**Hand-over after the visit: stepper motor for positioning axes**

The customer builds feeders and small handling axes. They want a three-phase stepper motor with a terminal box, in the 85 mm frame (NEMA 34 class). It must run open loop, directly on the load. We expect 20,000 a year.

**Performance**
- 4 N m up to 600 rpm and 4.52 N m holding. It must reach 3,000 rpm with 0.5 N m left.
- Their drive runs from 230 V mains and chops a 325 V bus into three currents of 2 A. Input at 4 N m and 600 rpm: 320 W.
- Natural step 1.5 degrees or finer; rotor inertia at most 2.5 kg cm².

**Fit**
- Flange 85 mm square. It enters a 60 mm H8 bore and takes four M6 screws on a 70 mm square, put in from behind.
- Plain shaft end 12 h6, 30 mm long from the flange face.
- At most 160 mm behind the flange face, and 75 mm from the shaft axis to the top of the cable entry. At most 4 kg without cable.
- M20 × 1.5 cable entry at right angles to the shaft, for their 7 mm shielded cable with three phases and earth. We deliver it with a tail connected and tied up. Earth points inside and outside the box.

**Loads and surroundings**
- On the shaft end: 100 N sideways at its middle, 175 N pull, 30 N push.
- Bearings good for 20,000 hours at 600 rpm under those loads.
- Washed-down machines: IP56 for the body. The shaft side faces a dry gearbox, so IP41 is enough there.
- Air up to 40 °C, often standing at full current. They ask for class F insulation.
- Their electrician must be able to change the cable without disturbing the motor.

**Cost**
- Works cost of 90 dollars at most, or they stay with their present supplier.

# The design

**What the torque asks of the air gap**

The outline is fixed at 85 mm, so I start with how much torque fits inside it. The inertia limit sets the rotor. At 48.8 mm diameter I reach about 2.2 kg cm². Inertia grows with the fourth power of diameter, so 52 mm would give 2.8 and break the limit of 2.5. At a radius of 24.4 mm, 4.52 N m is 185 N of tangential force. Over 50 mm of active length that is 0.024 N/mm² of rotor surface. To get that open loop and in fine steps I take a toothed hybrid rotor with magnets. Its teeth work only across a very small gap, so I take 0.1 mm.

Fifty rotor teeth and three phases give 360 / (50 × 6) = 1.2 degrees a step. Twelve poles stand 30 degrees apart, which is 4 1/6 tooth pitches. Each pole is thus a sixth of a pitch off the last, and every third coil belongs to the same phase.

One long stage would need only one magnet. But the same 44 mm ring would then feed packs twice as long, at half the flux density. I use two stages, each with two 12.5 mm packs and a 3 mm NdFeB ring between them. A 1 mm aluminium spacer parts the stages. I estimate 5.1 N m holding, and 4.6 with the widest gap and weak magnets. Both are to be tested.

**The iron is the outer wall**

A round stack in an aluminium tube is the familiar layout. Here the slots end 6.2 mm from the flat sides, and the yoke must carry at least half a pole's flux, which takes half of 6.6 mm, or 3.3 mm. A 3 mm tube round a 79 mm stack would leave 2.8 mm at the slots' corners. So the stack itself is the outside, 85 mm square and 64 mm long, clamped between two end shields by four M4 × 85 screws. That also saves a piece and brings the heat straight to the surface. The price is that both ends of the stack and the 127 seams between its sheets must be sealed against water.

The four corners are relieved along the whole body. From the centre of a mounting hole to the body is 6.6 mm, so an M6 head, or even its 12 mm washer, goes in from behind.

Sheets are 0.5 mm M400-50A, stamped with interlocking dimples. At these numbers the die pays, and it also builds the stack to height. The stator sheet is alike after half a turn. Turning every other sheet cancels the strip's wedge and keeps the ends parallel. In the rotor sheet the key tab sits a quarter pitch off symmetry, so a pack turned over stands half a pitch off. One sheet shape thus serves north and south packs.

**Keeping a 0.1 mm gap open**

Centring the shields on the outside of the stack would put stamping and casting tolerances into the gap. Instead each shield has a 48.99 mm spigot that enters the honed 49 mm bore. Spigot and bearing seat are turned in one chucking, coaxial within 0.025 mm. The rotor is ground between the shaft's own centres after bonding. With every size at its limit I estimate that 0.05 mm of gap remains.

The magnets pull the rotor aside with an estimated 6 N per micron, so up to 300 N, half on each bearing. The 100 N side load puts 100 × 102 / 78.5 = 130 N on the front one. Its axial load is 175 N pull plus up to 87 N from the preload washer. Taken on the safe side, the equivalent load is 0.56 × 280 + 2 × 262 = 680 N. A 6202 with 7.7 kN gives (7.7 / 0.68)³ = 1,450 million turns, or 40,000 hours at 600 rpm. By the same cautious sum a 6001 with 5.4 kN gives 14,000 hours, so I don't trust it with 20,000.

The front bearing sits against a shoulder that takes the pull. A wave washer behind the rear one presses with 48 to 87 N over the stack's height tolerance, always above the 30 N push. Under a harder push it goes flat after 1.1 mm, while the packs have 3 mm to the rear spigot.

The shaft is stainless 303. It runs through both magnets, and ordinary steel would short their flux. At its weakest section, an 11.6 mm grinding undercut, bending gives 11 MPa and torsion 15 MPa.

**Winding without loose leads**

Each pole has 53 turns of 0.5 mm wire. Four coils in series are about 34 m, hence 3 ohms a phase. Three phases at 2 A lose 3 × 4 × 3 = 36 W cold, about 50 W hot. The turns hold 10.4 mm² of copper in some 21 mm² of room beside the winder's lane. That is nearly all a needle winder can place, so there is no reserve for more turns.

Twenty-four coil ends joined by hand would be slow work on every motor, and the cost aim speaks against it. Two identical mouldings line the slots from both ends and lap by 2.1 mm in the middle. The rear one holds 24 pins, and a ring-shaped circuit board soldered to them makes the phase links and the star point. A film wedge closes each slot toward the rotor. A header on the ring board reaches through windows in the rear shield and the box floor, and plugs into a socket under the terminal board.

I mould the insulators in heat-stabilised PA46 V0 and cut the wedges from PET film faced with aramid. PA6 and plain PET would be cheaper, but neither is rated for the 155 °C of class F, and they would be the winding's thermal weak point.

**The box, water and earth**

Shields, terminal housing and cover are die cast in A380. At 20,000 a year the dies pay, and machining is kept to fits, joint faces, holes and threads. The cover needs no machining at all. A slide forms the housing's top face without draft, so the M20 gland seats squarely.

The housing bears metal to metal on the rear shield. A 74 × 2 O-ring lies outside its four screws in a 1.5 mm groove, squeezed by a quarter. The cover squeezes a 1.2 mm foam gasket to 0.8 mm, and its feet stop it there. Sealant closes both ends of the stack, and paint its seams. At the shaft a lip seal would add drag and wear for a protection nobody asked for. A 12.5 mm hole round the 12 mm shaft leaves 0.25 mm.

The cable's braid ends in the gland, the phase cores in a screw terminal, and the earth core under an M4 screw on a cast boss. An M5 earth screw sits outside in a blind hole. Earth runs over the bare joint into the rear shield. Two spring pins carry it into the stack and the front shield. The cable tail is coiled and tied for transport.

**Putting it together**

The wound and varnished stator goes onto the rear shield, over the washer. The magnetised rotor would snap against the bore, so it goes in between two centres, the rear one on a mandrel through the shield. Front shield and tie screws follow, then O-ring, housing, board, gland, cable and cover. For a cable change the cover comes off and the gland is loosened; the motor stays bolted on.

**Check against the brief**

- Holding 4.52 N m, 4 N m at 600 rpm, 0.5 N m at 3,000 rpm: to be tested. I estimate 4.8 and 1.0 N m at the two speeds before iron loss. At 3,000 rpm iron and friction may take 0.5 N m, or 157 W; their loss has to be worked out before release.
- 320 W input: 250 W at the shaft, 50 W copper, about 20 W iron. No margin; to be tested, and if the iron takes more, thinner sheet is needed. The 325 V bus and 2 A lie within the terminal block's 500 V and 15 A; the winding's insulation is to be tested.
- Step: met, 1.2 degrees against 1.5. Inertia: met, 2.2 kg cm² against 2.5.
- Flange, bore, screws, shaft end and M20 entry: met, with 85 mm square, a 60 h8 collar, 6.5 mm holes on a 70 mm square, 12 h6 × 30 mm, and M20 × 1.5 at right angles to the shaft.
- Length: met, 140.6 mm with the label, of 160. Height over the gland: met, 66.1 mm from the axis, of 75. Mass: met, 3.2 kg of 4.
- Shaft loads: met. The washer's 48 N exceeds the 30 N push. With a threefold notch effect at the undercut, side load, pull and torque make √(39² + 3 × 44²) = 86 MPa, against a fatigue strength of about 240 MPa for 303. Bearing life: met by calculation for fatigue, 40,000 hours; the grease's life in a hot motor is to be tested.
- IP56 and IP41: to be tested. The stack's ends rely on sealant and its seams on paint.
- Class F: missed as a system. The enamel is class F, and the insulators and wedges are of materials that class F windings use. But the ring board is FR4, which is commonly rated for 130 °C. At standstill in 40 °C air I estimate 125 °C in the wire, which is also the connectors' limit and above the terminal block's 120 °C if that heat reached it. A phase that stops at its 2.8 A peak makes twice its mean heat, so its hot spot has to be worked out, and connectors and block chosen with ratings above what reaches them. Full current at standstill needs an ageing test. Before release a laminate for 155 °C has to be chosen for the ring board, and the wound stator with that board must then be proven as a class F system. The model doesn't have this laminate yet. The PA46 and the faced film cost more than PA6 and plain PET, which belongs in the sum against the 90 dollars.
- Earth points: met; continuity through the spring pins is to be tested on each motor. Cable change: met.
- 90 dollars: not costed; parts, machining and assembly have to be priced before release. The stack as outer wall, one rotor sheet shape for all packs, twin insulators, the ring board and the as-cast cover serve it.

design.py (build123d, millimetres) builds the pieces and their assembly, and ends with product, the parts list, where each made piece names the folder of its shop programs. Its other words: bodies: what moves as one, the first standing still; joins: how the copies of a body hold; joints: a tree, each at 0 in the pose drawn; flexible: thin and springy; springs: their two ends; cables: drawn only; order: each copy with the way it comes from, and how far; show: about six seconds of the product at work; stands: false if it is held, hung or bolted down; mounted: what a wall, door or bench holds; in_place: wound, tied or threaded where it sits; carries: the load of its use; yearly: how many are made in a year; spec: the ratings, loads, sizes and flows of such a product; drives: what moves each axis; tools: tool points with their payload; tolerances: datums, sizes and fits that matter, by piece. Part 1 of 2:

FILE: design.py
"""Three-phase hybrid stepper motor: 85 mm frame, two rotor stages, terminal box, 4 N m at 2 A."""

import math

from build123d import *


# The motor's own frame: z runs along the shaft from the flange face to the rear, y points to the gland.
UP = (Align.CENTER, Align.CENTER, Align.MIN)
DOWN = (Align.CENTER, Align.CENTER, Align.MAX)

# Body section: a square with four relieved corners
BODY = 85
RELIEF_START = 26.6  # where a relief leaves the flat side
RELIEF_ROOT = 29.4
EAR_R = 4.5
RELIEF_R = 6
DRAFT_OUT = 0.7  # deep die-cast outer walls
DRAFT_FLANGE = 1.5  # the front shield's outer walls
DRAFT_IN = 3  # die-cast hubs and recesses
STOCK = 0.5  # left on the castings where they are machined

# Stations along the axis
STACK_FRONT = 15
STACK_REAR = 79
MOTOR_LENGTH = 97.5
BOX_RIM = 135
LENGTH = 140.5

# Mounting face: metric 85 flange, holes on a 70 square, collar 60 h8
FLANGE_T = 10
FLANGE_R = 8.2
MOUNT_PITCH = 70
MOUNT_D = 6.5
COLLAR_D = 59.98
COLLAR_H = 2
COLLAR_RECESS = (47, 1.5)  # the cast centre inside the collar
FLANGE_BLEND = 0.8
EDGE_BREAK = 0.3  # on the cut edges of the flange face
TIE_PITCH = (45, 75)
TIE_LENGTH = 85
TIE_HOLE_D = 4.5
TIE_SINK_D = 7.6
TIE_SINK = 3.5

# End shields
SHIELD_SIDE = 2.6  # leaves 2.5 of air round the winding's pins
TIE_BOSS_R = 4.4
SHIELD_WALL = 4
HUB_D = 50
SPIGOT_H = 1.5  # centres a shield in the stator's bore
SPIGOT_PLAY = 0.01
COAXIAL = 0.025  # the zone of a spigot's axis, about the bearing seat's
SPIGOT_RELIEF = 0.3  # keeps the hub off the stator's teeth
SHAFT_HOLE_D = 12.5  # seals to IP41 in front, and admits the rotor's guide mandrel behind
RACE_RELIEF_D = 27  # clears the inner ring
RACE_RELIEF = 1
BOX_O_RING = (74, 2)  # seals the terminal housing to the rear shield
BOX_GROOVE = (2.8, 1.5)  # width and depth: the ring is squeezed by a quarter when metal meets metal
PILOT_D = 22
PILOT_H = 2
PILOT_PLAY = 0.06
WINDOW = (20, 8)  # leaves 3 of air round the header's posts
BOND_AT = (37.5, 22)  # a spring pin earths the stack to each shield, and clocks it
BOND_PIN = (3, 20)
BOND_OUT = 6
BOND_HOLE = 7.5  # depth in a shield
BOND_PAD_R = 3.3
TAP_LEAD = 0.3  # chamfer at a tapped hole's mouth
LEAD_IN = 0.5  # chamfer on spigots, seats and shaft ends

# Ball bearings 6202-2Z/C3, seats JS6 about their drawn size, journals k5
BEARING_BORE = 15
BEARING_D = 35
BEARING_W = 11
INNER_RING_D = 21.4
SEAT_D = 35.01
JOURNAL_D = 15.01
FRONT_BEARING_Z = 3
REAR_BEARING_Z = 81.5
WAVE_ROOM = 1.5  # within 0.35, by the height of the stator's stack
WAVE_FREE = 2.7  # at 56 N a mm it presses with 48 to 87 N, more than the rated push of 30 N
WAVE_PRESS = 0.4  # the washer is drawn only so much higher than its room

# Laminations
SHEET = 0.5
STACK_TOLERANCE = 0.25  # stacks and packs are built to their height, and the count of sheets is nominal
BORE_D = 49
AIR_GAP = 0.1
POLES = 12
POLE_W = 6.6
POLE_TEETH = 4
POLE_TOOTH_PITCH = 7.05  # a little under the rotor's, against cogging
SHOE_BACK = 27  # from the axis, along the middle of a slot
SLOT_BACK = 36.4  # likewise
SLOT_MOUTH = 2.6
SLOT_R = 1.5
GROOVE_W = 2  # between the tips of two teeth
GROOVE_FLANK = 15  # a tooth widens toward its root, where it carries the most flux
GROOVE_R = 0.8
ROTOR_TEETH = 50
PACK_SHEETS = 25
ROTOR_BORE = 19
KEY_W = 3
KEY_DEPTH = 1.3
DIMPLE_D = 2  # interlocks one sheet with the next
DIMPLE_H = 0.25
STATOR_DIMPLES = (30, 78)
EAR_WINDOW = [(39.7, 10), (39.7, 24.3), (30.9, 26.2)]  # takes idle iron out of the two side ears that have no pin hole
ROTOR_DIMPLE_R = 17
ROTOR_DIMPLES = 4
MAGNET_D = 44
MAGNET_T = 3
STAGE_GAP = 1
RING_BORE = 19.1  # magnets and stage spacer

# Shaft: output 12 h6 x 30
OUTPUT_D = 12
OUTPUT_L = 30
ROTOR_SEAT_D = 18.95  # leaves room for the adhesive
ROTOR_CLEAR = 1  # to the front spigot; 3 remain to the rear one, and the wave washer is flat after 1.1
ABUTMENT_D = 21  # the packs are stacked against it, and the front inner ring bears on its other face
CLAMP_RING = (25, 18.91, 4.7)  # pressed on until it bears on the last pack
SEAT_CHAMFER = 0.3
UNDERCUT_W = 1.5  # run-out for the grinding wheel
UNDERCUT = 0.2
CENTRE_D = 3.2  # 60 degree centre holes

# Winding: neighbours are wound in opposite senses, every third coil is in series, and the phases meet in a star; 6 ohms between two terminals
TURNS = 53  # a pole: the copper fills just under half of the room beside the needle's lane
WIRE_D = 0.5
PHASE_OHMS = 3
NEEDLE_LANE = 1.4  # stays open between two coils
NEEDLE_WAY = 2  # between a sleeve's lips, at its root
SLEEVE_T = 0.6  # the wall where the lap begins; it grows by its draft to 1.1 at the root
SLEEVE_PLAY = 0.05  # to the iron, at a sleeve's root
SLEEVE_DRAFT = 0.5
LAP = 2.5  # the sleeves of both insulators lap in the middle of the stack, as creepage to the iron
LAP_GAP = 0.4  # end room in the lap, more than the stack's tolerance
LAP_DRAFT = 1
WEDGE = (68, 5, 0.25)  # closes a slot, and laps both lips of its sleeves
WEDGE_R = 1  # leads it in under the wire
INSULATOR_D = 76.6
INSULATOR_BORE = 51.2
INSULATOR_T = 1.4
WINDOW_R = 0.4  # the wire bends over it
GUARD_H = 9.5  # the connection board lies on the guards
GUARD_T = 1.2
GUARD_W = 6
POST = (7, 2.5, 4)
PIN = (1, 9)  # one for each end of a coil
PIN_GRIP = 2.8
PIN_R = 36.6
PIN_PITCH = 4.4  # two pins share a post
PIN_DRILL = 1.25
RING_BOARD = (76, 52.4, 1.2)
HEADER_Y = -30
HEADER_PITCH = 5.08
HEADER_POST = 1.14
HEADER_DRILL = 1.75
HEADER_ENGAGED = 6
SOCKET_H = 8

# Terminal box
GASKET_T = 1.2  # self-adhesive closed-cell silicone foam, to 200 C, squeezed by a third
GASKET_GAP = 0.8
GASKET_W = 3.1
BOX_FLOOR = 3
BOX_WALL = 3
COVER_BOSS_R = 5.4
COVER_FOOT_R = 2.6
COVER_LIP_D = 78
BOX_DRAFT = 1
BOX_SCREW_PITCH = (56, 28)  # inside the O-ring
BOX_WINDOW = (21, 9)
M3_CLEAR = 3.4
COVER_SCREW_PITCH = (46.8, 77)
SCALLOP_R = 3.6
SCALLOP_DEPTH = 3
COVER_WALL = 2.5
COVER_LIP_H = 3
COVER_LIP_T = 1.7
GLAND_Z = LENGTH - 22
GLAND_THREAD = 20  # M20 x 1.5
GLAND_WALL = 6.5  # the length of the gland's thread
TOP_Y = 42.3  # the housing's top face runs on flush from the rear shield's
O_RING = (18, 1.5)
O_RING_ROOM = (20.4, 1.8)  # squeezes the ring by a fifth onto the gland's neck
EARTH_X = -22
EARTH_Z = GLAND_Z - 12
EARTH_PATCH = (17, 12)
PATCH_DEPTH = 0.3
LUG_AT = (22.5, 21.5)  # inner earth point
LUG_Z = 113
LUG_T = 0.8  # the ring lug and its washer
LUG_BARREL = 2
BOARD_Y = -13.5
BOARD_Z = 108
BOARD = (36, 41, 1.6)
BOARD_SCREW_PITCH = 28
TERMINAL_Y = 12.5  # on the board
TERMINAL_PITCH = 7.5
TERMINAL_DRILL = 1.3
TERMINAL_ENTRY = 4.5

# Tapped holes: thread depth and drilled depth
TIE_TAP = (11, 13.5)
BOX_THREAD = 6  # tapped through
COVER_TAP = (7, 9)
EARTH_TAP = (8.4, 10)
LUG_TAP = (8, 10)

# Gland and cable
GLAND_AF = 22
GLAND_CORNERS = 24
GLAND_HEX_H = 3.5
NUT_AT = 5.2
NUT_D = 21.6
NUT_H = 16.2
NUT_HOLE_D = 13.4
NUT_TURN = 12
FINGERS = 14
GLAND_H = 23.6
CABLE_D = 7
CORE_D = 2.2

# Worked out
STATOR_SHEETS = round((STACK_REAR - STACK_FRONT) / SHEET)
STACK_MID = (STACK_FRONT + STACK_REAR) / 2
ROTOR_D = BORE_D - 2 * AIR_GAP
SPIGOT_D = BORE_D - SPIGOT_PLAY
PACK_L = PACK_SHEETS * SHEET
ROTOR_L = 4 * PACK_L + 2 * MAGNET_T + STAGE_GAP
ROTOR_FRONT = STACK_FRONT + SPIGOT_H + ROTOR_CLEAR
ROTOR_MID = ROTOR_FRONT + ROTOR_L / 2
ROTOR_REAR = ROTOR_FRONT + ROTOR_L
ABUTMENT_Z = FRONT_BEARING_Z + BEARING_W
SHAFT_SHOULDER = FRONT_BEARING_Z - LEAD_IN
SHAFT_END = REAR_BEARING_Z + BEARING_W + LEAD_IN
REAR_L = MOTOR_LENGTH - STACK_REAR
REAR_SEAT = REAR_BEARING_Z + BEARING_W + WAVE_ROOM - STACK_REAR
BOX_L = BOX_RIM - MOTOR_LENGTH
COVER_T = LENGTH - BOX_RIM - GASKET_GAP
PATCH_Y = TOP_Y - PATCH_DEPTH
POLE_ANGLES = [360 / POLES * k for k in range(POLES)]
SLOT_ANGLES = [angle + 180 / POLES for angle in POLE_ANGLES]
TOOTH_PITCH = 360 / ROTOR_TEETH
ROTOR_GROOVES = [90 + TOOTH_PITCH * (k + 0.25) for k in range(ROTOR_TEETH)]  # a pack turned over stands half a tooth off
POLE_GROOVES = [POLE_TOOTH_PITCH * (k + 1 - POLE_TEETH / 2) for k in range(POLE_TEETH - 1)]
SLEEVE_L = (STACK_REAR - STACK_FRONT + LAP - LAP_GAP) / 2
LAP_START = SLEEVE_L - LAP
LAP_INSET = SLEEVE_PLAY + LAP_START * math.tan(math.radians(SLEEVE_DRAFT)) + SLEEVE_T / 2  # from the iron to the middle of the wall
LINED = 2 * LAP_INSET - SLEEVE_PLAY
SLEEVE_R = SLOT_R - SLEEVE_PLAY - SLEEVE_T
WEDGE_X = SHOE_BACK + LINED + SLEEVE_PLAY  # its edges lie in the sleeve's round corners
COIL_HALF_W = POLE_W / 2 + LINED
COIL_HALF_L = (STACK_REAR - STACK_FRONT) / 2 + INSULATOR_T
PIN_ANGLE = SLOT_ANGLES[0] - math.degrees(math.asin(PIN_PITCH / 2 / PIN_R))  # to each side of a pole
PIN_ANGLES = [pole + side * PIN_ANGLE for pole in POLE_ANGLES for side in (-1, 1)]
POST_TOP = INSULATOR_T + POST[2]
RING_BOARD_Z = STACK_REAR + GUARD_H
SOCKET_Y = HEADER_Y - BOARD_Y
PHASES = (-1, 0, 1)


def turned(point, angle):
    """A point of the XY plane, turned about the axis."""
    c, s = math.cos(math.radians(angle)), math.sin(math.radians(angle))
    return point[0] * c - point[1] * s, point[0] * s + point[1] * c


def corners(pitch):
    """The four corners of a centred hole pattern."""
    return [(sx * pitch[0] / 2, sy * pitch[1] / 2) for sx, sy in ((1, 1), (-1, 1), (-1, -1), (1, -1))]


def lean(depth, angle):
    return depth * math.tan(math.radians(angle))


def body_corners():
    """The body's section as corners (x, y, radius), counter-clockwise."""
    quarter = [((BODY / 2, RELIEF_START), EAR_R), ((RELIEF_ROOT, RELIEF_ROOT), RELIEF_R), ((RELIEF_START, BODY / 2), EAR_R)]
    return [(*turned(point, 90 * k), r) for k in range(4) for point, r in quarter]


def rounded_polygon(points):
    """A sketch through corners (x, y, radius)."""
    with BuildSketch() as sketch:
        Polygon(*[p[:2] for p in points], align=None)
        for x, y, r in points:
            if r:
                fillet(sketch.vertices().sort_by_distance((x, y, 0))[0], r)
    return sketch.sketch


def body_section(inset=0):
    with BuildSketch() as sketch:
        add(rounded_polygon(body_corners()))
        if inset:
            offset(amount=-inset)
    return sketch.sketch


def slot_half_width(x, inset=0):
    """Half a slot's width, so far from the axis along its middle."""
    return lean(x, SLOT_ANGLES[0]) - (POLE_W / 2 + inset) / math.cos(math.radians(SLOT_ANGLES[0]))


def slot_corners(inset):
    """Of a winding slot that lies along +X, between two poles, their shoes and the yoke."""
    near, far = SHOE_BACK + inset, SLOT_BACK - inset
    return [(x, side * slot_half_width(x, inset)) for x, side in ((near, -1), (far, -1), (far, 1), (near, 1))]


def slot_section(inset=0, radius=SLOT_R):
    return rounded_polygon([(x, y, radius) for x, y in slot_corners(inset)])


def cast_room(wall, screws, boss, pad=None):
    """The inside of a casting: the body's section less a wall, and less a boss at each of four screws. pad: the inner corner of a pad in each side ear."""
    slope = math.atan2(RELIEF_ROOT - RELIEF_START, BODY / 2 - RELIEF_ROOT)
    flat, root = BODY / 2 - wall, RELIEF_ROOT - wall / (math.cos(slope) + math.sin(slope))
    x, y = screws[0] / 2 - boss, screws[1] / 2 - boss

    def flank(along):
        return root - (along - root) * math.tan(slope)

    ear = [(flat, pad[1], 1.7), (*pad, 2.3), (pad[0], flank(pad[0]), 1.7)] if pad else [(flat, flank(flat), 2.5)]
    quarter = [*ear, (root, root, RELIEF_R + 1), (flank(y), y, 1.8), (x, y, boss - 1), (x, flat, 1.7)]
    half = quarter + [(-x, y, r) for x, y, r in reversed(quarter)]
    return rounded_polygon(half + [(-x, -y, r) for x, y, r in half])


def half_section(points):
    """A half section through (radius, z), to be revolved about Z."""
    with BuildSketch(Plane.XZ) as sketch:
        Polygon(*points, align=None)
    return sketch.sketch


def tapped_hole(d, pitch, thread, drilled):
    """A blind tapped hole down from z = 0, with the drill's point."""
    core = (d - pitch) / 2
    with BuildPart() as hole:
        revolve(half_section([(0, 0), (0, -drilled - lean(core, 20)), (core, -drilled), (core, -thread), (d / 2, -thread), (d / 2, -TAP_LEAD), (d / 2 + TAP_LEAD, 0)]), Axis.Z)
    return hole.part


def bond_hole():
    """The bare hole for a spring pin, down from z = 0."""
    r = BOND_PIN[0] / 2
    with BuildPart() as hole:
        revolve(half_section([(0, 0), (0, -BOND_HOLE - lean(r, 20)), (r, -BOND_HOLE), (r, -TAP_LEAD), (r + TAP_LEAD, 0)]), Axis.Z)
    return hole.part


def coil_room(depth):
    """The recess round a shield's hub, from its stator face at z = 0 up to its floor."""
    start = SPIGOT_H + STOCK
    with BuildPart() as room:
        extrude(Pos(0, 0, -start) * cast_room(SHIELD_SIDE, TIE_PITCH, TIE_BOSS_R, [v - BOND_PAD_R for v in BOND_AT]), start + depth)
        draft(room.faces().sort_by(Axis.Z)[1:-1], Plane.XY.offset(-start), 2)
        with Locations((0, 0, -start)):
            Cone(HUB_D / 2, HUB_D / 2 + lean(start + depth, 2), start + depth, align=UP, mode=Mode.SUBTRACT)
        fillet(room.edges().group_by(Axis.Z)[-1], 0.8)
    return room.part


def spigot_cut():
    """What the lathe takes off a shield's stator face, which lies at z = 0 with the spigot below it."""
    r = SPIGOT_D / 2
    return half_section([(0, -3), (BODY, -3), (BODY, 0), (HUB_D / 2 + 2, 0), (HUB_D / 2 + 2, SPIGOT_RELIEF), (r, SPIGOT_RELIEF), (r, LEAD_IN - SPIGOT_H), (r - LEAD_IN, -SPIGOT_H), (0, -SPIGOT_H)])


def seat_cut(depth):
    """A shield's bearing seat, from the spigot's face up to its shoulder."""
    r = SEAT_D / 2
    return half_section([(0, -SPIGOT_H), (r + LEAD_IN, -SPIGOT_H), (r, LEAD_IN - SPIGOT_H), (r, depth), (0, depth)])


def seat_core(depth):
    """The same seat as it is cast, with the recess that clears the inner ring."""
    mouth, floor, relief = SEAT_D / 2 - 0.3, depth - STOCK, RACE_RELIEF_D / 2
    return half_section([(0, -3), (mouth, -3), (mouth - lean(floor + 3, 1.5), floor - STOCK), (mouth - lean(floor + 3, 1.5) - STOCK, floor), (relief + STOCK, floor), (relief - 1, depth + RACE_RELIEF), (0, depth + RACE_RELIEF)])


FRONT_INSIDE = Location((0, 0, STACK_FRONT), (180, 0, 0))  # the front shield's stator face, looking into the shield
FRONT_SEAT = STACK_FRONT - FRONT_BEARING_Z
FLANGE_PARTING = FLANGE_T - 1


def front_shield_casting():
    with BuildPart() as casting:
        with BuildSketch(Plane.XY.offset(FLANGE_PARTING)) as flange:
            RectangleRounded(BODY, BODY, FLANGE_R)
        extrude(flange.sketch, -FLANGE_PARTING - STOCK, taper=DRAFT_FLANGE)
        extrude(flange.sketch, FLANGE_T - FLANGE_PARTING, taper=DRAFT_FLANGE)
        fillet(casting.edges().group_by(Axis.Z)[-1], FLANGE_BLEND)
        extrude(Pos(0, 0, FLANGE_PARTING) * body_section(), STACK_FRONT - FLANGE_PARTING + STOCK, taper=DRAFT_FLANGE)
        with Locations((0, 0, -COLLAR_H)):
            Cone(COLLAR_D / 2 + STOCK, COLLAR_D / 2 + STOCK + lean(COLLAR_H, DRAFT_IN), COLLAR_H, align=UP)
            Cone(COLLAR_RECESS[0] / 2, COLLAR_RECESS[0] / 2 - lean(COLLAR_RECESS[1], 15), COLLAR_RECESS[1], align=UP, mode=Mode.SUBTRACT)
        fillet(casting.edges(Select.LAST).filter_by(GeomType.CIRCLE).group_by(Axis.Z)[-1], 0.8)
        with Locations((0, 0, STACK_FRONT)):
            Cylinder(HUB_D / 2 + 1, SPIGOT_H + STOCK, align=UP)
        add(FRONT_INSIDE * coil_room(STACK_FRONT - SHIELD_WALL), mode=Mode.SUBTRACT)
        revolve(FRONT_INSIDE * seat_core(FRONT_SEAT), Axis.Z, mode=Mode.SUBTRACT)
        with Locations((0, 0, FLANGE_T)), GridLocations(MOUNT_PITCH, MOUNT_PITCH, 2, 2):
            Cone(MOUNT_D / 2 - 0.2, MOUNT_D / 2 - 0.45, FLANGE_T + STOCK, align=DOWN, mode=Mode.SUBTRACT)
        with Locations((0, 0, -STOCK)), GridLocations(*TIE_PITCH, 2, 2):
            Cone(TIE_SINK_D / 2 - 0.3, TIE_SINK_D / 2 - 0.5, TIE_SINK, align=UP, mode=Mode.SUBTRACT)
            with Locations((0, 0, TIE_SINK)):
                Cone(TIE_HOLE_D / 2 - 0.55, TIE_HOLE_D / 2 - 0.25, STACK_FRONT - TIE_SINK + 2 * STOCK, align=UP, mode=Mode.SUBTRACT)
    return casting.part


def make_front_shield():
    collar = COLLAR_D / 2
    with BuildPart() as shield:
        add(front_shield_casting())
        # Flange face and collar 60 h8
        revolve(half_section([(collar - LEAD_IN, -COLLAR_H), (BODY, -COLLAR_H), (BODY, 0), (collar, 0), (collar, LEAD_IN - COLLAR_H)]), Axis.Z, mode=Mode.SUBTRACT)
        chamfer(shield.faces().filter_by(Plane.XY).filter_by_position(Axis.Z, -0.01, 0.01)[0].outer_wire().edges(), EDGE_BREAK)
        revolve(FRONT_INSIDE * spigot_cut(), Axis.Z, mode=Mode.SUBTRACT)
        revolve(FRONT_INSIDE * seat_cut(FRONT_SEAT), Axis.Z, mode=Mode.SUBTRACT)
        with Locations(Plane.XY.rotated((180, 0, 0))):
            with Locations((0, 0, COLLAR_H - COLLAR_RECESS[1])):
                CounterSinkHole(SHAFT_HOLE_D / 2, SHAFT_HOLE_D / 2 + EDGE_BREAK, counter_sink_angle=90)
            with GridLocations(MOUNT_PITCH, MOUNT_PITCH, 2, 2):
                CounterSinkHole(MOUNT_D / 2, MOUNT_D / 2 + LEAD_IN, counter_sink_angle=90)
            with GridLocations(*TIE_PITCH, 2, 2):
                CounterBoreHole(TIE_HOLE_D / 2, TIE_SINK_D / 2, TIE_SINK)
                Cone(TIE_SINK_D / 2, TIE_SINK_D / 2 + EDGE_BREAK, EDGE_BREAK, align=DOWN, mode=Mode.SUBTRACT)
        with Locations((*BOND_AT, STACK_FRONT)):
            add(bond_hole(), mode=Mode.SUBTRACT)
    return shield.part


def rear_shield_casting():
    with BuildPart() as casting:
        extrude(Pos(0, 0, -STOCK) * body_section(), REAR_L + 2 * STOCK, taper=DRAFT_OUT)
        with Locations((0, 0, REAR_L - 1)):
            Cone(PILOT_D / 2 + 2 * STOCK, PILOT_D / 2 + STOCK, 1 + PILOT_H + STOCK, align=UP)
        fillet(casting.faces().filter_by(Plane.XY).sort_by(Axis.Z)[1].inner_wires()[0].edges(), 0.8)
        Cylinder(HUB_D / 2 + 1, SPIGOT_H + STOCK, align=DOWN)
        add(coil_room(REAR_L - SHIELD_WALL), mode=Mode.SUBTRACT)
        revolve(seat_core(REAR_SEAT), Axis.Z, mode=Mode.SUBTRACT)
        # Pads for the housing screws, and cored holes for the tie screws
        with Locations((0, 0, REAR_L - BOX_THREAD)), GridLocations(*BOX_SCREW_PITCH, 2, 2):
            Cone(3.2, 3.5, BOX_THREAD - SHIELD_WALL, align=UP)
        fillet(casting.edges(Select.LAST).filter_by(GeomType.CIRCLE).group_by(Axis.Z)[-1], 0.6)
        with Locations((0, 0, -STOCK)), GridLocations(*TIE_PITCH, 2, 2):
            Cone(1.55, 1.25, TIE_TAP[1] - 3, align=UP, mode=Mode.SUBTRACT)
    return casting.part


def make_rear_shield():
    pilot, top = (PILOT_D - PILOT_PLAY) / 2, REAR_L + PILOT_H
    with BuildPart() as shield:
        add(rear_shield_casting())
        # Pilot, and the bare face on which the terminal housing bears, with its O-ring groove
        revolve(half_section([(0, top), (pilot - LEAD_IN, top), (pilot, top - LEAD_IN), (pilot, REAR_L), (BODY, REAR_L), (BODY, top + 1), (0, top + 1)]), Axis.Z, mode=Mode.SUBTRACT)
        with BuildSketch(Plane.XY.offset(REAR_L)):
            Circle(BOX_O_RING[0] / 2 + BOX_GROOVE[0])
            Circle(BOX_O_RING[0] / 2, mode=Mode.SUBTRACT)
        extrude(amount=-BOX_GROOVE[1], mode=Mode.SUBTRACT)
        revolve(spigot_cut(), Axis.Z, mode=Mode.SUBTRACT)
        revolve(seat_cut(REAR_SEAT), Axis.Z, mode=Mode.SUBTRACT)
        # Way for the guide mandrel, window for the header, and hole for the spring pin
        Hole(SHAFT_HOLE_D / 2)
        with BuildSketch(Plane.XY.offset(REAR_L)):
            with Locations((0, HEADER_Y)):
                SlotOverall(*WINDOW)
        extrude(amount=-SHIELD_WALL - 1, mode=Mode.SUBTRACT)
        with Locations(Location((*BOND_AT, 0), (180, 0, 0))):
            add(bond_hole(), mode=Mode.SUBTRACT)
        with Locations(Plane.XY.rotated((180, 0, 0))), GridLocations(*TIE_PITCH, 2, 2):
            add(tapped_hole(4, 0.7, *TIE_TAP), mode=Mode.SUBTRACT)
        with Locations((0, 0, REAR_L)), GridLocations(*BOX_SCREW_PITCH, 2, 2):
            CounterSinkHole(3 / 2, 3 / 2 + TAP_LEAD, BOX_THREAD, counter_sink_angle=90)
    return shield.part


BOX_TOP = Plane((0, TOP_Y, 0), x_dir=(1, 0, 0), z_dir=(0, 1, 0))  # the housing's top face; its y runs toward the flange


def box_core():
    """The room inside the terminal housing, round its pad, posts and bosses."""
    rim, post, lug = BOX_L + STOCK, BOARD_Z - MOTOR_LENGTH, LUG_Z - MOTOR_LENGTH
    pad, boss = BOX_L - COVER_LIP_H, EARTH_Z - MOTOR_LENGTH + 4.5
    with BuildPart() as room:
        extrude(Pos(0, 0, rim) * cast_room(BOX_WALL, COVER_SCREW_PITCH, COVER_BOSS_R), BOX_FLOOR - rim)
        draft(room.faces().sort_by(Axis.Z)[1:-1], Plane.XY.offset(rim), -BOX_DRAFT)
        # Pad for the gland's thread
        with BuildSketch(Plane.XY.offset(BOX_FLOOR)):
            with Locations((0, TOP_Y - GLAND_WALL + 4)):
                RectangleRounded(GLAND_THREAD + 8, 8, 2)
        extrude(amount=pad - BOX_FLOOR, taper=BOX_DRAFT, mode=Mode.SUBTRACT)
        # Bosses for the outer and the inner earth screw, and posts for the board
        with BuildSketch(Plane.XY.offset(BOX_FLOOR)):
            with Locations((EARTH_X - 0.5, PATCH_Y - EARTH_TAP[1] + 3.5)):
                RectangleRounded(13, 12, 2)
        extrude(amount=boss - BOX_FLOOR, taper=2, mode=Mode.SUBTRACT)
        with Locations((*LUG_AT, BOX_FLOOR)):
            Cone(4.9, 4.5, lug - BOX_FLOOR, align=UP, mode=Mode.SUBTRACT)
        with Locations((0, BOARD_Y, BOX_FLOOR)), GridLocations(BOARD_SCREW_PITCH, 0, 2, 1):
            Cone(3.4, 3.1, post - BOX_FLOOR, align=UP, mode=Mode.SUBTRACT)
        fillet(room.edges().group_by(Axis.Z)[0], 0.8)
        # Blends where the pad and the boss run into the wall
        fillet(room.edges().filter_by_position(Axis.Y, BODY / 2 - BOX_WALL - 0.7, BODY).filter_by_position(Axis.Z, boss, pad + 0.01).filter_by(lambda e: abs(e.center().X) < GLAND_THREAD / 2 + 4), 0.6)
        fillet(room.edges().filter_by_position(Axis.Z, boss - 0.01, boss + 0.01).filter_by(lambda e: e.center().X < EARTH_X + 4.5 and e.center().Y > PATCH_Y - EARTH_TAP[1] - 1.4), 0.6)
    return room.part


def side_cores():
    """The gland port and the earth screw's hole as they are cast."""
    with BuildPart() as cores:
        with Locations(BOX_TOP * Pos(0, MOTOR_LENGTH - GLAND_Z, 1)):
            Cone(GLAND_THREAD / 2 - 1.5, GLAND_THREAD / 2 - 1.2, GLAND_WALL + 2, align=DOWN)
        with Locations(BOX_TOP * Pos(EARTH_X, MOTOR_LENGTH - EARTH_Z, 1)):
            Cone(1.6, 1.9, EARTH_TAP[1] + 0.5, align=DOWN)
    return cores.part


def box_outside():
    """The terminal housing's skin. A slide forms its top face, which so needs no draft and seats the gland squarely."""
    rim, outline = Plane.XY.offset(BOX_L + STOCK), [(x, min(y, TOP_Y), r) for x, y, r in body_corners()]
    with BuildPart() as skin:
        with BuildSketch(rim):
            Polygon(*[corner[:2] for corner in outline], align=None)
        extrude(amount=-BOX_L - 2 * STOCK)
        draft(skin.faces().filter_by(Axis.Z, reverse=True).sort_by(Axis.Y)[:-1], rim, -DRAFT_OUT)
        for radius in (EAR_R, RELIEF_R):
            fillet([skin.edges().sort_by_distance((x, y, BOX_L / 2))[0] for x, y, r in outline if r == radius], radius)
    return skin.part


def terminal_housing_casting():
    with BuildPart() as casting:
        add(box_outside())
        add(box_core(), mode=Mode.SUBTRACT)
        with Locations((0, 0, -STOCK)):
            Cone(PILOT_D / 2 - 0.45, PILOT_D / 2 - 0.25, BOX_FLOOR + STOCK, align=UP, mode=Mode.SUBTRACT)
        # Window for the header
        with BuildSketch(Plane.XY.offset(-STOCK)):
            with Locations((0, HEADER_Y)):
                SlotOverall(*BOX_WINDOW)
        extrude(amount=BOX_FLOOR + STOCK, taper=-DRAFT_IN, mode=Mode.SUBTRACT)
        with Locations((*LUG_AT, LUG_Z - MOTOR_LENGTH)):
            Cone(1.25, 1.5, LUG_TAP[1] - 0.5, align=DOWN, mode=Mode.SUBTRACT)
        add(side_cores(), mode=Mode.SUBTRACT)
    return casting.part


def make_terminal_housing():
    gland, earth = GLAND_Z - MOTOR_LENGTH, EARTH_Z - MOTOR_LENGTH
    with BuildPart() as housing:
        add(terminal_housing_casting())
        Box(2 * BODY, 2 * BODY, BOX_L, align=UP, mode=Mode.INTERSECT)
        revolve(half_section([(0, 0), (PILOT_D / 2 + LEAD_IN, 0), (PILOT_D / 2, LEAD_IN), (PILOT_D / 2, BOX_FLOOR), (0, BOX_FLOOR)]), Axis.Z, mode=Mode.SUBTRACT)
        with GridLocations(*BOX_SCREW_PITCH, 2, 2):
            Cylinder(M3_CLEAR / 2, BOX_FLOOR, align=UP, mode=Mode.SUBTRACT)
        with Locations((0, BOARD_Y)), GridLocations(BOARD_SCREW_PITCH, 0, 2, 1):
            Hole(3 / 2)
        with Locations((*LUG_AT, LUG_Z - MOTOR_LENGTH)):
            add(tapped_hole(4, 0.7, *LUG_TAP), mode=Mode.SUBTRACT)
        with Locations((0, 0, BOX_L)), GridLocations(*COVER_SCREW_PITCH, 2, 2):
            add(tapped_hole(3, 0.5, *COVER_TAP), mode=Mode.SUBTRACT)
        # Gland port M20 x 1.5; the hexagon covers its O-ring recess
        with Locations(BOX_TOP * Pos(0, -gland)):
            CounterBoreHole(GLAND_THREAD / 2, O_RING_ROOM[0] / 2, O_RING_ROOM[1], depth=GLAND_WALL + 2)
            Cone(O_RING_ROOM[0] / 2, O_RING_ROOM[0] / 2 + TAP_LEAD, TAP_LEAD, align=DOWN, mode=Mode.SUBTRACT)
        # Bare patch and thread for the earth screw
        with BuildSketch(BOX_TOP):
            with Locations((EARTH_X + (EARTH_PATCH[0] - EARTH_PATCH[1]) / 2, -earth)):
                SlotOverall(*EARTH_PATCH)
        extrude(amount=-PATCH_DEPTH, mode=Mode.SUBTRACT)
        with Locations(BOX_TOP * Pos(EARTH_X, -earth, -PATCH_DEPTH)):
            add(tapped_hole(5, 0.8, *EARTH_TAP), mode=Mode.SUBTRACT)
    return housing.part


def screw_corners(reach):
    """The four corners round the cover's screws, from so far inboard of them outward."""
    with BuildSketch() as sketch:
        with GridLocations(*(pitch + 2 * reach for pitch in COVER_SCREW_PITCH), 2, 2):
            RectangleRounded(4 * reach, 4 * reach, reach - 0.1)
    return sketch.sketch


def make_cover():
    lip, ear = COVER_LIP_D / 2, COVER_T - SCALLOP_DEPTH
    with BuildPart() as cover:
        extrude(body_section(0.1), COVER_T, taper=2)
        # Scallops for the screw heads
        with BuildSketch(Plane.XY.offset(ear)):
            add(screw_corners(SCALLOP_R))
        extrude(amount=SCALLOP_DEPTH, taper=-DRAFT_IN, mode=Mode.SUBTRACT)
        fillet(cover.edges().filter_by_position(Axis.Z, ear + 0.5, COVER_T - 0.5).filter_by(lambda e: e.bounding_box().size.Z > 2 and near_scallop_mouth(e)), 1)
        fillet(cover.edges().group_by(Axis.Z)[-1], 0.6)
        # Lip that centres in the housing, and the recess inside it
        Cone(lip - lean(COVER_LIP_H, DRAFT_IN), lip, COVER_LIP_H, align=DOWN)
        chamfer(cover.edges().group_by(Axis.Z)[0], LEAD_IN)
        fillet(cover.edges().filter_by(GeomType.CIRCLE).filter_by(lambda e: abs(e.radius - lip) < 0.001), 0.5)
        with BuildSketch(Plane.XZ) as recess:
            inner, roof = lip - COVER_LIP_T, COVER_T - COVER_WALL
            Polygon((0, -COVER_LIP_H), (inner, -COVER_LIP_H), (inner - lean(COVER_LIP_H + roof, DRAFT_IN), roof), (0, roof), align=None)
            fillet(recess.vertices().group_by(Axis.Y)[-1].sort_by(Axis.X)[-1], 1)
        revolve(axis=Axis.Z, mode=Mode.SUBTRACT)
        # Feet that the screws clamp onto the housing's rim; they set the gasket's squeeze
        with BuildSketch():
            add(screw_corners(COVER_FOOT_R))
            add(body_section(0.2), mode=Mode.INTERSECT)
        extrude(amount=-GASKET_GAP, taper=DRAFT_IN)
        with Locations((0, 0, ear)), GridLocations(*COVER_SCREW_PITCH, 2, 2):
            Cone(M3_CLEAR / 2 + lean(ear + GASKET_GAP, DRAFT_IN), M3_CLEAR / 2, ear + GASKET_GAP, align=DOWN, mode=Mode.SUBTRACT)
    return cover.part


def near_scallop_mouth(edge):
    """True for the two upright edges where a scallop runs out into the cover's rim."""
    x, y = abs(edge.center().X), abs(edge.center().Y)
    sx, sy = (pitch / 2 for pitch in COVER_SCREW_PITCH)
    return (y > sy + 2 and x < sx) or (x > sx + 2 and sy - SCALLOP_R - 1 < y < sy - 2)


def o_ring(bore, cord):
    with BuildPart() as part:
        Torus((bore + cord) / 2, cord / 2)
    return part.part


def make_housing_o_ring():
    # Lies in the rear shield's groove, round the housing's screws and the header's window
    return o_ring(*BOX_O_RING)


def make_cover_gasket():
    # Stuck to the cover, it seals inboard of the screws; its notches lie round the cover's feet
    notch = COVER_FOOT_R + 0.1
    with BuildSketch() as opening:
        add(body_section(0.1 + GASKET_W))
        add(screw_corners(notch + GASKET_W), mode=Mode.SUBTRACT)
    with BuildPart() as gasket:
        with BuildSketch():
            add(body_section(0.1))
            add(opening.sketch, mode=Mode.SUBTRACT)
            add(screw_corners(notch), mode=Mode.SUBTRACT)
        extrude(amount=GASKET_T)
    return gasket.part


def tooth_groove():
    """The groove between two teeth: its mouth lies at the origin, its round root toward +X."""
    apex = GROOVE_W / 2 / math.tan(math.radians(GROOVE_FLANK))
    beyond = GROOVE_W / 2 + lean(1, GROOVE_FLANK)
    return rounded_polygon([(apex, 0, GROOVE_R), (-1, beyond, 0), (-1, -beyond, 0)])


def stator_bore(bore=BORE_D):
    """The bore, with the mouths of the slots and the grooves between the poles' teeth."""
    with BuildSketch() as sketch:
        Circle(bore / 2)
        with PolarLocations(BORE_D / 2, POLES, SLOT_ANGLES[0]):
            RectangleRounded(7, SLOT_MOUTH, 0.5)
        with Locations([Rot(0, 0, pole + groove) * Pos(BORE_D / 2, 0) for pole in POLE_ANGLES for groove in POLE_GROOVES]):
            add(tooth_groove())
    return sketch.sketch


def ear_windows():
    return [rounded_polygon([(sx * x, sy * y, 1.5) for x, y in EAR_WINDOW[::sx * sy]]) for sx, sy in ((-1, 1), (1, -1))]


def stator_pin_holes():
    return [BOND_AT, turned(BOND_AT, 180)]


def stator_section():
    # Alike after half a turn: every other sheet is stacked so, which evens out the strip's thickness and keeps both shields square
    with BuildSketch() as sketch:
        add(body_section())
        add(stator_bore(), mode=Mode.SUBTRACT)
        with PolarLocations(0, POLES, SLOT_ANGLES[0]):
            add(slot_section(), mode=Mode.SUBTRACT)
        with GridLocations(*TIE_PITCH, 2, 2):
            Circle(TIE_HOLE_D / 2, mode=Mode.SUBTRACT)
        with Locations(stator_pin_holes()):
            Circle(BOND_PIN[0] / 2, mode=Mode.SUBTRACT)
        add(ear_windows(), mode=Mode.SUBTRACT)
    return sketch.sketch


def rotor_section(outside=ROTOR_D):
    with BuildSketch() as sketch:
        Circle(outside / 2)
        with PolarLocations(ROTOR_D / 2, ROTOR_TEETH, ROTOR_GROOVES[0]):
            add(tooth_groove(), rotation=180, mode=Mode.SUBTRACT)
        Circle(ROTOR_BORE / 2, mode=Mode.SUBTRACT)
        # Key tab
        with Locations((0, ROTOR_BORE / 2)):
            RectangleRounded(KEY_W - 0.05, 2 * KEY_DEPTH - 0.3, 0.3)
    return sketch.sketch


def rotor_dimples():
    return [turned((ROTOR_DIMPLE_R, 0), 360 / ROTOR_DIMPLES * (k + 0.5)) for k in range(ROTOR_DIMPLES)]


def lamination(section, dimples, end):
    """One sheet. Its dimples lock into the next; a stack's end sheet has holes in their place."""
    with BuildPart() as sheet:
        extrude(section, SHEET)
        with Locations(dimples):
            Cylinder(DIMPLE_D / 2, SHEET if end else DIMPLE_H, align=UP, mode=Mode.SUBTRACT)
            if not end:
                with Locations((0, 0, SHEET)):
                    Cylinder(DIMPLE_D / 2, DIMPLE_H, align=UP)
    return sheet.part


def make_stator_lamination():
    return lamination(stator_section(), corners(STATOR_DIMPLES), end=False)


def make_stator_end_lamination():
    return lamination(stator_section(), corners(STATOR_DIMPLES), end=True)


def make_rotor_lamination():
    # Fifty teeth and a key tab
    return lamination(rotor_section(), rotor_dimples(), end=False)


def make_rotor_end_lamination():
    return lamination(rotor_section(), rotor_dimples(), end=True)


def ring(outside, bore, height):
    with BuildPart() as part:
        Cylinder(outside / 2, height, align=UP)
        Hole(bore / 2)
    return part.part


def make_magnet():
    # Makes one pack of a stage north and the other south
    return ring(MAGNET_D, RING_BORE, MAGNET_T)


def make_stage_spacer():
    # Parts the two stages, whose south packs face each other
    return ring(MAGNET_D, RING_BORE, STAGE_GAP)


def make_shaft():
    # Output end 12 h6, journals 15 k5, and the abutment and seat of the packs between them; its own shoulders place both bearings
    out, journal, seat, abutment = OUTPUT_D / 2, JOURNAL_D / 2, ROTOR_SEAT_D / 2, ABUTMENT_D / 2
    centre, point = CENTRE_D / 2, lean(CENTRE_D / 2, 60)
    front, rear, edge = ABUTMENT_Z, REAR_BEARING_Z, SEAT_CHAMFER
    with BuildPart() as shaft:
        revolve(half_section([
            (0, point - OUTPUT_L), (centre, -OUTPUT_L), (out - LEAD_IN, -OUTPUT_L), (out, LEAD_IN - OUTPUT_L), (out, SHAFT_SHOULDER),
            (journal - LEAD_IN, SHAFT_SHOULDER), (journal, SHAFT_SHOULDER + LEAD_IN), (journal, front),
            (abutment - edge, front), (abutment, front + edge), (abutment, ROTOR_FRONT), (seat, ROTOR_FRONT), (seat, rear - edge), (seat - edge, rear),
            (journal, rear), (journal, SHAFT_END - LEAD_IN), (journal - LEAD_IN, SHAFT_END), (centre, SHAFT_END), (0, SHAFT_END - point)]), Axis.Z)
        for r, z in ((out, SHAFT_SHOULDER - UNDERCUT_W), (journal, front - UNDERCUT_W), (seat, ROTOR_FRONT), (journal, rear)):
            with Locations((0, 0, z)):
                add(ring(2 * r + 1, 2 * (r - UNDERCUT), UNDERCUT_W), mode=Mode.SUBTRACT)
        # Keyway that clocks and drives the four packs
        with Locations((0, ROTOR_BORE / 2, (front + rear) / 2)):
            Box(KEY_W, 2 * KEY_DEPTH, rear - front, mode=Mode.SUBTRACT)
    return shaft.part


def make_clamp_ring():
    # Holds packs and magnets against the shaft's abutment, wherever their height ends
    with BuildPart() as clamp:
        add(ring(*CLAMP_RING))
        chamfer(clamp.edges().filter_by(GeomType.CIRCLE).group_by(SortBy.RADIUS)[0], SEAT_CHAMFER)
    return clamp.part


def make_bond_pin():
    # It springs 0.3 wider than its holes, and so bites into bare metal; drawn nearly closed
    with BuildPart() as pin:
        add(ring(BOND_PIN[0] + 0.05, BOND_PIN[0] - 1.2, BOND_PIN[1]))
        chamfer(pin.edges().filter_by(GeomType.CIRCLE).group_by(SortBy.RADIUS)[-1], 0.4)
        Box(BOND_PIN[0], 0.2, BOND_PIN[1], align=(Align.MIN, Align.CENTER, Align.MIN), mode=Mode.SUBTRACT)
    return pin.part


def make_bearing_inner_ring():
    # Ball bearing 6202, shielded; its clearance C3 leaves room for the press fit and the warm stainless shaft
    return ring(INNER_RING_D, BEARING_BORE, BEARING_W)


def make_bearing_outer_ring():
    # With its balls and shields
    with BuildPart() as outer:
        add(ring(BEARING_D, INNER_RING_D + 0.2, BEARING_W))
        chamfer(outer.edges().filter_by(GeomType.CIRCLE).group_by(SortBy.RADIUS)[-1], 0.3)
    return outer.part


def make_wave_washer():
    # Three waves, behind the rear outer ring
    strip, waves, steps = 0.4, 3, 24
    swing = (WAVE_ROOM + WAVE_PRESS - strip) / 2
    rims = [Edge.make_spline([Vector(*turned((r, 0), 360 * k / steps), swing * (1 + math.cos(2 * math.pi * waves * k / steps))) for k in range(steps)], periodic=True)
            for r in (RACE_RELIEF_D / 2 + 0.5, BEARING_D / 2 - 0.4)]
    with BuildPart() as washer:
        add(Solid.extrude(Face.make_surface_from_curves(*rims), (0, 0, strip)))
    return washer.part


def drafted_prism(outline, length, angle, radius):
    """An outline drawn up from z = 0 with a draft, its corners rounded."""
    with BuildPart() as prism:
        with BuildSketch():
            Polygon(*outline, align=None)
        extrude(amount=length)
        draft(prism.faces().filter_by(Axis.Z, reverse=True), Plane.XY, angle)
        fillet(prism.edges().filter_by(Plane.XY, reverse=True), radius)
    return prism.part


def slot_sleeve(tongue):
    """A slot's sleeve, hanging from z = 0. It ends in a tongue, or in the socket for one."""
    outside = drafted_prism(slot_corners(SLEEVE_PLAY), LAP_START if tongue else SLEEVE_L, SLEEVE_DRAFT, SLEEVE_R + SLEEVE_T)
    lap = drafted_prism(slot_corners(LAP_INSET), LAP, LAP_DRAFT if tongue else -LAP_DRAFT, SLEEVE_R + SLEEVE_T / 2)
    inside = drafted_prism(slot_corners(LINED), SLEEVE_L, -SLEEVE_DRAFT, SLEEVE_R)
    with BuildPart(Plane.XY.rotated((180, 0, 0))) as sleeve:
        add(outside)
        with Locations((0, 0, LAP_START)):
            add(lap, mode=Mode.ADD if tongue else Mode.SUBTRACT)
        add(inside, mode=Mode.SUBTRACT)
    return sleeve.part


def needle_way():
    """The slit through a sleeve's lips and the inner guard; it widens from the mould's parting to both sides."""
    side = [(NEEDLE_WAY / 2 + lean(SLEEVE_L, SLEEVE_DRAFT), -SLEEVE_L), (NEEDLE_WAY / 2, 0), (NEEDLE_WAY / 2 + lean(GUARD_H, 1), GUARD_H)]
    with BuildPart() as way:
        with BuildSketch(Plane.YZ.offset(SHOE_BACK)):
            Polygon(*side, *[(-y, z) for y, z in reversed(side)], align=None)
        extrude(amount=SHOE_BACK - BORE_D / 2, both=True)
    return way.part

def make_end_insulator():
    # Pushed into each end of the stack, its twelve sleeves line the slots and locate it; the rear one carries the pins and the connection board
    outer, inner = INSULATOR_D / 2, INSULATOR_BORE / 2
    sleeves, way = (slot_sleeve(tongue=True), slot_sleeve(tongue=False)), needle_way()
    window = drafted_prism(slot_corners(LINED), INSULATOR_T, -SLEEVE_DRAFT, SLEEVE_R)
    guard = drafted_prism(corners((GUARD_T + 0.4, GUARD_W)), GUARD_H - INSULATOR_T, 1, 0.5)
    with BuildPart() as insulator:
        # A plate, with a guard inside the end turns
        revolve(half_section([(inner, 0), (outer, 0), (outer - lean(INSULATOR_T, 1), INSULATOR_T), (inner + GUARD_T, INSULATOR_T),
                              (inner + GUARD_T - lean(GUARD_H - INSULATOR_T, 0.7), GUARD_H), (inner + lean(GUARD_H, 0.7), GUARD_H)]), Axis.Z)
        # Windows, rounded for the wire
        with PolarLocations(0, POLES, SLOT_ANGLES[0]):
            add(window, mode=Mode.SUBTRACT)
        top = insulator.faces().filter_by(Plane.XY).sort_by(Axis.Z)[1]
        fillet([edge for mouth in top.inner_wires().sort_by(SortBy.LENGTH)[:POLES] for edge in mouth.edges()], WINDOW_R)
        # Tongues and sockets take turns, so an insulator that is turned over mates with its like
        for sleeve, first in zip(sleeves, SLOT_ANGLES):
            with PolarLocations(0, POLES // 2, first):
                add(sleeve)
        # Guards outside the end turns
        with Locations((0, 0, INSULATOR_T)), PolarLocations(SLOT_BACK, POLES):
            add(guard)
        # A post behind each slot holds two pins
        with BuildSketch():
            with PolarLocations(PIN_R, POLES, SLOT_ANGLES[0]):
                SlotOverall(*POST[:2], rotation=90)
        extrude(amount=POST_TOP, taper=0.5)
        with Locations([(*turned((PIN_R, 0), angle), POST_TOP) for angle in PIN_ANGLES]):
            Cylinder(PIN[0] / 2 - 0.025, PIN_GRIP, align=DOWN, mode=Mode.SUBTRACT)
        # Ways for the winding needle
        with PolarLocations(0, POLES, SLOT_ANGLES[0]):
            add(way, mode=Mode.SUBTRACT)
    return insulator.part


def make_coil():
    """The winding of the pole that lies along +X, about the middle of the stack."""
    # Drawn as the room that its turns fill where the sleeves are narrowest; varnish closes the gaps and leads the heat into the iron
    with BuildPart() as coil:
        for x in (SHOE_BACK, SLOT_BACK):
            build = slot_half_width(x, LINED) / math.cos(math.radians(SLOT_ANGLES[0])) - NEEDLE_LANE / 2
            with BuildSketch(Plane.YZ.offset(x)):
                RectangleRounded(2 * (COIL_HALF_W + build), 2 * (COIL_HALF_L + build), build + WINDOW_R)
        loft(ruled=True)
        with BuildSketch():
            with PolarLocations(0, 2, -SLOT_ANGLES[0], 4 * SLOT_ANGLES[0]):
                add(slot_section(LINED, SLEEVE_R))
                Rectangle(2 * (WEDGE_X + WEDGE[2]), 2 * slot_half_width(SHOE_BACK), mode=Mode.SUBTRACT)
            with Locations(((SHOE_BACK + SLOT_BACK) / 2, 0)):
                Rectangle(SLOT_BACK - SHOE_BACK - 2 * (LINED + SLEEVE_R), 2 * (COIL_HALF_W + SLEEVE_R))
        extrude(amount=BODY, both=True, mode=Mode.INTERSECT)
        with BuildSketch(Plane.YZ):
            RectangleRounded(2 * COIL_HALF_W, 2 * COIL_HALF_L, WINDOW_R)
        extrude(amount=BODY, mode=Mode.SUBTRACT)
    return coil.part


def make_slot_wedge():
    # Pushed in between the coils and the sleeves' lips, it keeps the wire from the earthed shoes and from the rotor
    with BuildPart() as wedge:
        with BuildSketch():
            RectangleRounded(*WEDGE[:2], WEDGE_R)
        extrude(amount=WEDGE[2])
    return wedge.part


def make_winding_pin():
    # The winder wraps one end of a coil round it, and the wrap is soldered
    with BuildPart() as pin:
        Cylinder(PIN[0] / 2, PIN[1], align=UP)
        chamfer(pin.edges().filter_by(GeomType.CIRCLE), 0.3)
    return pin.part


def make_connection_board():
    # Its tracks join the coils of each phase, make the star point and lead to the header
    with BuildPart() as board:
        with BuildSketch():
            Circle(RING_BOARD[0] / 2)
            Circle(RING_BOARD[1] / 2, mode=Mode.SUBTRACT)
            with Locations([turned((PIN_R, 0), angle) for angle in PIN_ANGLES]):
                Circle(PIN_DRILL / 2, mode=Mode.SUBTRACT)
            with Locations((0, HEADER_Y)), GridLocations(HEADER_PITCH, 0, 3, 1):
                Circle(HEADER_DRILL / 2, mode=Mode.SUBTRACT)
        extrude(amount=RING_BOARD[2])
    return board.part


def make_winding_header():
    # Stands on the connection board and reaches through both windows into the socket
    socket, body = BOARD_Z - SOCKET_H - RING_BOARD_Z - RING_BOARD[2], 2.5
    with BuildPart() as header:
        with Locations((0, 0, -2)), GridLocations(HEADER_PITCH, 0, 3, 1):
            Box(HEADER_POST, HEADER_POST, 2 + socket + HEADER_ENGAGED, align=UP)
        chamfer(header.edges().group_by(Axis.Z)[-1], 0.4)
        with Locations((0, 0, 0), (0, 0, socket - body - 1.5)):
            Box(3 * HEADER_PITCH, 6.3, body, align=UP)
    return header.part


def make_terminal_board():
    # Carries the supply terminals and the socket of the winding
    with BuildPart() as board:
        with BuildSketch():
            RectangleRounded(*BOARD[:2], 2)
            with GridLocations(BOARD_SCREW_PITCH, 0, 2, 1):
                Circle(3.2 / 2, mode=Mode.SUBTRACT)
            for y, pitch, drill in ((TERMINAL_Y, TERMINAL_PITCH, TERMINAL_DRILL), (SOCKET_Y, HEADER_PITCH, HEADER_DRILL)):
                with Locations((0, y)), GridLocations(pitch, 0, 3, 1):
                    Circle(drill / 2, mode=Mode.SUBTRACT)
        extrude(amount=BOARD[2])
    return board.part


def make_terminal_block():
    # U, V and W; the cores enter from the gland, the screws face the cover
    with BuildPart() as block:
        Box(3 * TERMINAL_PITCH, 9, 12, align=UP)
        chamfer(block.edges().group_by(Axis.Z)[-1].filter_by(Axis.X), 1.5)
        with GridLocations(TERMINAL_PITCH, 0, 3, 1):
            Cylinder(0.5, 3.5, align=DOWN)
            with Locations((0, 3, TERMINAL_ENTRY)):
                Box(3, 6, 3, mode=Mode.SUBTRACT)
            with Locations((0, 0, 12)):
                Cylinder(2, 1.5, align=DOWN, mode=Mode.SUBTRACT)
                Box(3.6, 0.7, 2.3, align=DOWN, mode=Mode.SUBTRACT)
    return block.part


def make_winding_socket():
    # Hangs under the terminal board; its funnels find the header's posts, and the board's screws keep it on
    way = HEADER_POST - 0.04
    with BuildPart() as socket:
        Box(3 * HEADER_PITCH, HEADER_PITCH, SOCKET_H, align=DOWN)
        with GridLocations(HEADER_PITCH, 0, 3, 1):
            Cylinder(0.7, 3, align=UP)
        with BuildSketch(Plane.XY.offset(-SOCKET_H)):
            with GridLocations(HEADER_PITCH, 0, 3, 1):
                Rectangle(way, way)
        extrude(amount=SOCKET_H - 1, mode=Mode.SUBTRACT)
        chamfer([edge for mouth in socket.faces().sort_by(Axis.Z)[0].inner_wires() for edge in mouth.edges()], 1)
    return socket.part


def make_earth_lug():
    # Crimped onto the green-yellow core
    with BuildPart() as lug:
        with BuildSketch():
            Circle(4)
            Rectangle(7, 3.6, align=(Align.MIN, Align.CENTER))
            Circle(4.3 / 2, mode=Mode.SUBTRACT)
        extrude(amount=LUG_T)
        with BuildSketch(Plane.YZ.offset(6)):
            with Locations((0, LUG_BARREL)):
                Circle(1.9)
                Circle(CORE_D / 2, mode=Mode.SUBTRACT)
        extrude(amount=5)
    return lug.part


def pan_screw(d, length, head_d, head_h, lobes):
    """A pan head screw with a six-lobe recess, or a cross."""
    with BuildPart() as screw:
        with BuildSketch(Plane.XZ):
            with BuildLine():
                rim = Polyline((0, head_h), (0, -length), (0.38 * d, -length), (d / 2, 0.12 * d - length), (d / 2, 0), (head_d / 2, 0), (head_d / 2, 0.45 * head_h))
                crown = RadiusArc(rim @ 1, (0.29 * head_d, head_h), -0.4 * head_d)
                Line(crown @ 1, rim @ 0)
            make_face()
        revolve(axis=Axis.Z)
        with BuildSketch(Plane.XY.offset(head_h)):
            if lobes == 6:
                Circle(0.47 * d)
                with PolarLocations(0.52 * d, lobes):
                    Circle(0.18 * d, mode=Mode.SUBTRACT)
            else:
                Rectangle(d, 0.22 * d)
                Rectangle(0.22 * d, d)
                RegularPolygon(0.34 * d, lobes)
                with PolarLocations(0, 2, 45, 180):
                    Rectangle(0.8 * d, 0.06 * d)
        extrude(amount=-0.55 * head_h, mode=Mode.SUBTRACT)
    return screw.part


def make_tie_screw():
    # Draws both shields onto the stack
    return pan_screw(4, TIE_LENGTH, 7, 3, lobes=6)


def make_cover_screw():
    return pan_screw(3, 8, 5.6, 2.4, lobes=6)


def make_board_screw():
    # Holds the board on its post
    return pan_screw(3, 8, 5.6, 2.4, lobes=4)


def make_earth_screw():
    return pan_screw(5, 8, 9.5, 3.7, lobes=4)


def make_lug_screw():
    # Inner earth screw
    return pan_screw(4, 8, 8, 3.1, lobes=4)


def make_housing_screw():
    # Reached with the cover off
    with BuildPart() as screw:
        Cylinder(5.5 / 2, 3, align=UP)
        Cylinder(3 / 2, 8, align=DOWN)
        chamfer(screw.edges().group_by(Axis.Z)[0] + screw.edges().group_by(Axis.Z)[-1], 0.3)
        with BuildSketch(Plane.XY.offset(3)):
            RegularPolygon(2.5 / 2, 6, major_radius=False)
        extrude(amount=-1.6, mode=Mode.SUBTRACT)
    return screw.part


def make_earth_washer():
    # Split, and pressed flat
    with BuildPart() as washer:
        add(ring(9.2, 5.1, 1))
        with Locations(Rot(0, 0, -100) * Pos(4, 0, 0.5) * Rot(30, 0, 0)):
            Box(4, 0.4, 3, mode=Mode.SUBTRACT)
    return washer.part


def make_lug_washer():
    return ring(8, 4.1, LUG_T)


def make_cover_washer():
    return ring(6.6, 3.1, 0.5)


def trimmed_hexagon():
    with BuildSketch() as sketch:
        RegularPolygon(GLAND_AF / 2, 6, major_radius=False)
        Circle(GLAND_CORNERS / 2, mode=Mode.INTERSECT)
    return sketch.sketch


def make_gland_body():
    with BuildPart() as body:
        extrude(trimmed_hexagon(), GLAND_HEX_H)
        Cylinder(GLAND_THREAD / 2, NUT_AT + 7, align=UP)
        Cylinder(GLAND_THREAD / 2, GLAND_WALL, align=DOWN)
        chamfer(body.edges().group_by(Axis.Z)[0], 0.8)
        with Locations((0, 0, -O_RING_ROOM[1])):
            add(ring(GLAND_THREAD + 1, O_RING[0], O_RING_ROOM[1]), mode=Mode.SUBTRACT)
        Hole(NUT_HOLE_D / 2)
    return body.part


def make_gland_nut():
    with BuildPart() as nut:
        Cylinder(NUT_D / 2, NUT_H, align=UP)
        fillet(nut.edges().group_by(Axis.Z)[-1], 3.6)
        extrude(Pos(0, 0, 3) * trimmed_hexagon(), 4.6)
        Cylinder(GLAND_THREAD / 2, 9, align=UP, mode=Mode.SUBTRACT)
        Hole(NUT_HOLE_D / 2)
    return nut.part


def make_gland_insert():
    neck = NUT_AT + NUT_H - 1
    with BuildPart() as insert:
        with Locations((0, 0, NUT_AT)):
            add(ring(NUT_HOLE_D, 10.4, neck - NUT_AT))
        with BuildPart(mode=Mode.PRIVATE) as finger:
            Cylinder(1.15, GLAND_H - neck + 1, align=UP)
            fillet(finger.edges().group_by(Axis.Z)[-1], 1)
        with Locations((0, 0, neck - 1.2)), PolarLocations(NUT_HOLE_D / 2 - 1.2, FINGERS):
            add(finger.part)
        Hole(10.4 / 2)
    return insert.part


def make_gland_seal():
    with BuildPart() as seal:
        with Locations((0, 0, GLAND_H - 9)):
            add(ring(10.4, CABLE_D, 9.2))
        fillet(seal.edges().group_by(Axis.Z)[-1], 0.7)
    return seal.part


def make_gland_o_ring():
    # On the gland's neck, under its hexagon
    return o_ring(*O_RING)


def label(width, height):
    with BuildPart() as film:
        with BuildSketch():
            RectangleRounded(width, height, 0.5)
        extrude(amount=0.1)
    return film.part


def make_rear_label():
    return label(12, 19)


def make_rating_label():
    return label(50, 35)


def cable_tie(bundle, width, strap, head):
    """A tie drawn tight round a bundle that runs along Z; its head stands toward +X."""
    with BuildPart() as tie:
        with Locations((bundle / 2 + head[0] / 2, 0)):
            Box(*head)
        fillet(tie.edges(), strap * 0.7)
        with Locations((bundle / 2 + head[0], 0)):
            Box(head[0], strap * 1.5, width, mode=Mode.SUBTRACT)
        Cylinder(bundle / 2 + strap, width)
        Hole(bundle / 2)
    return tie.part


def make_loop_tie():
    return cable_tie(15.2, 4.8, 1.3, (6, 8, 7.5))


def make_core_tie():
    return cable_tie(4.8, 2.5, 0.9, (3.6, 4.6, 4.6))


MOTOR = Location((0, 0, BODY / 2), (90, 0, 0))


def at(z, x=0, y=0):
    return MOTOR * Pos(x, y, z)


def spot(x, y, z):
    """A point of the motor's frame in the product's."""
    return [round(v, 2) for v in at(z, x, y).position]


def on_top(x, z, lift=0):
    """A place on the terminal housing's top face."""
    return at(z, x, TOP_Y + lift) * Rot(-90, 0, 0)


OVER = Rot(0, 180, 0)
BOARD_TOP = BOARD_Z + BOARD[2]
COVER_Z = BOX_RIM + GASKET_GAP
LUG_TURN = 215
MAGNET_Z = [ROTOR_FRONT + PACK_L, ROTOR_REAR - PACK_L - MAGNET_T]
# North, south, south, north: the south packs are turned over
PACKS = [at(ROTOR_FRONT), at(ROTOR_MID - STAGE_GAP / 2) * OVER, at(ROTOR_REAR - PACK_L - MAGNET_T) * OVER, at(ROTOR_REAR - PACK_L)]
LOOP_TIE = Plane((24.4, -156.3, 122.4), x_dir=(0.3, -0.15, 1), z_dir=(0.42, -0.87, -0.26)).location
CORE_TIE = Plane((76.8, -205.2, 63.3), x_dir=(-0.1, -0.55, 0.85), z_dir=(0.8, -0.55, -0.24)).location

if __name__ == "__main__":
    stator_lamination, rotor_lamination, rotor_end_lamination = make_stator_lamination(), make_rotor_lamination(), make_rotor_end_lamination()
    end_insulator, coil, slot_wedge, magnet = make_end_insulator(), make_coil(), make_slot_wedge(), make_magnet()
    inner_ring, outer_ring, bond_pin, winding_pin, cover_washer = make_bearing_inner_ring(), make_bearing_outer_ring(), make_bond_pin(), make_winding_pin(), make_cover_washer()
    tie_screw, housing_screw, board_screw, cover_screw = make_tie_screw(), make_housing_screw(), make_board_screw(), make_cover_screw()
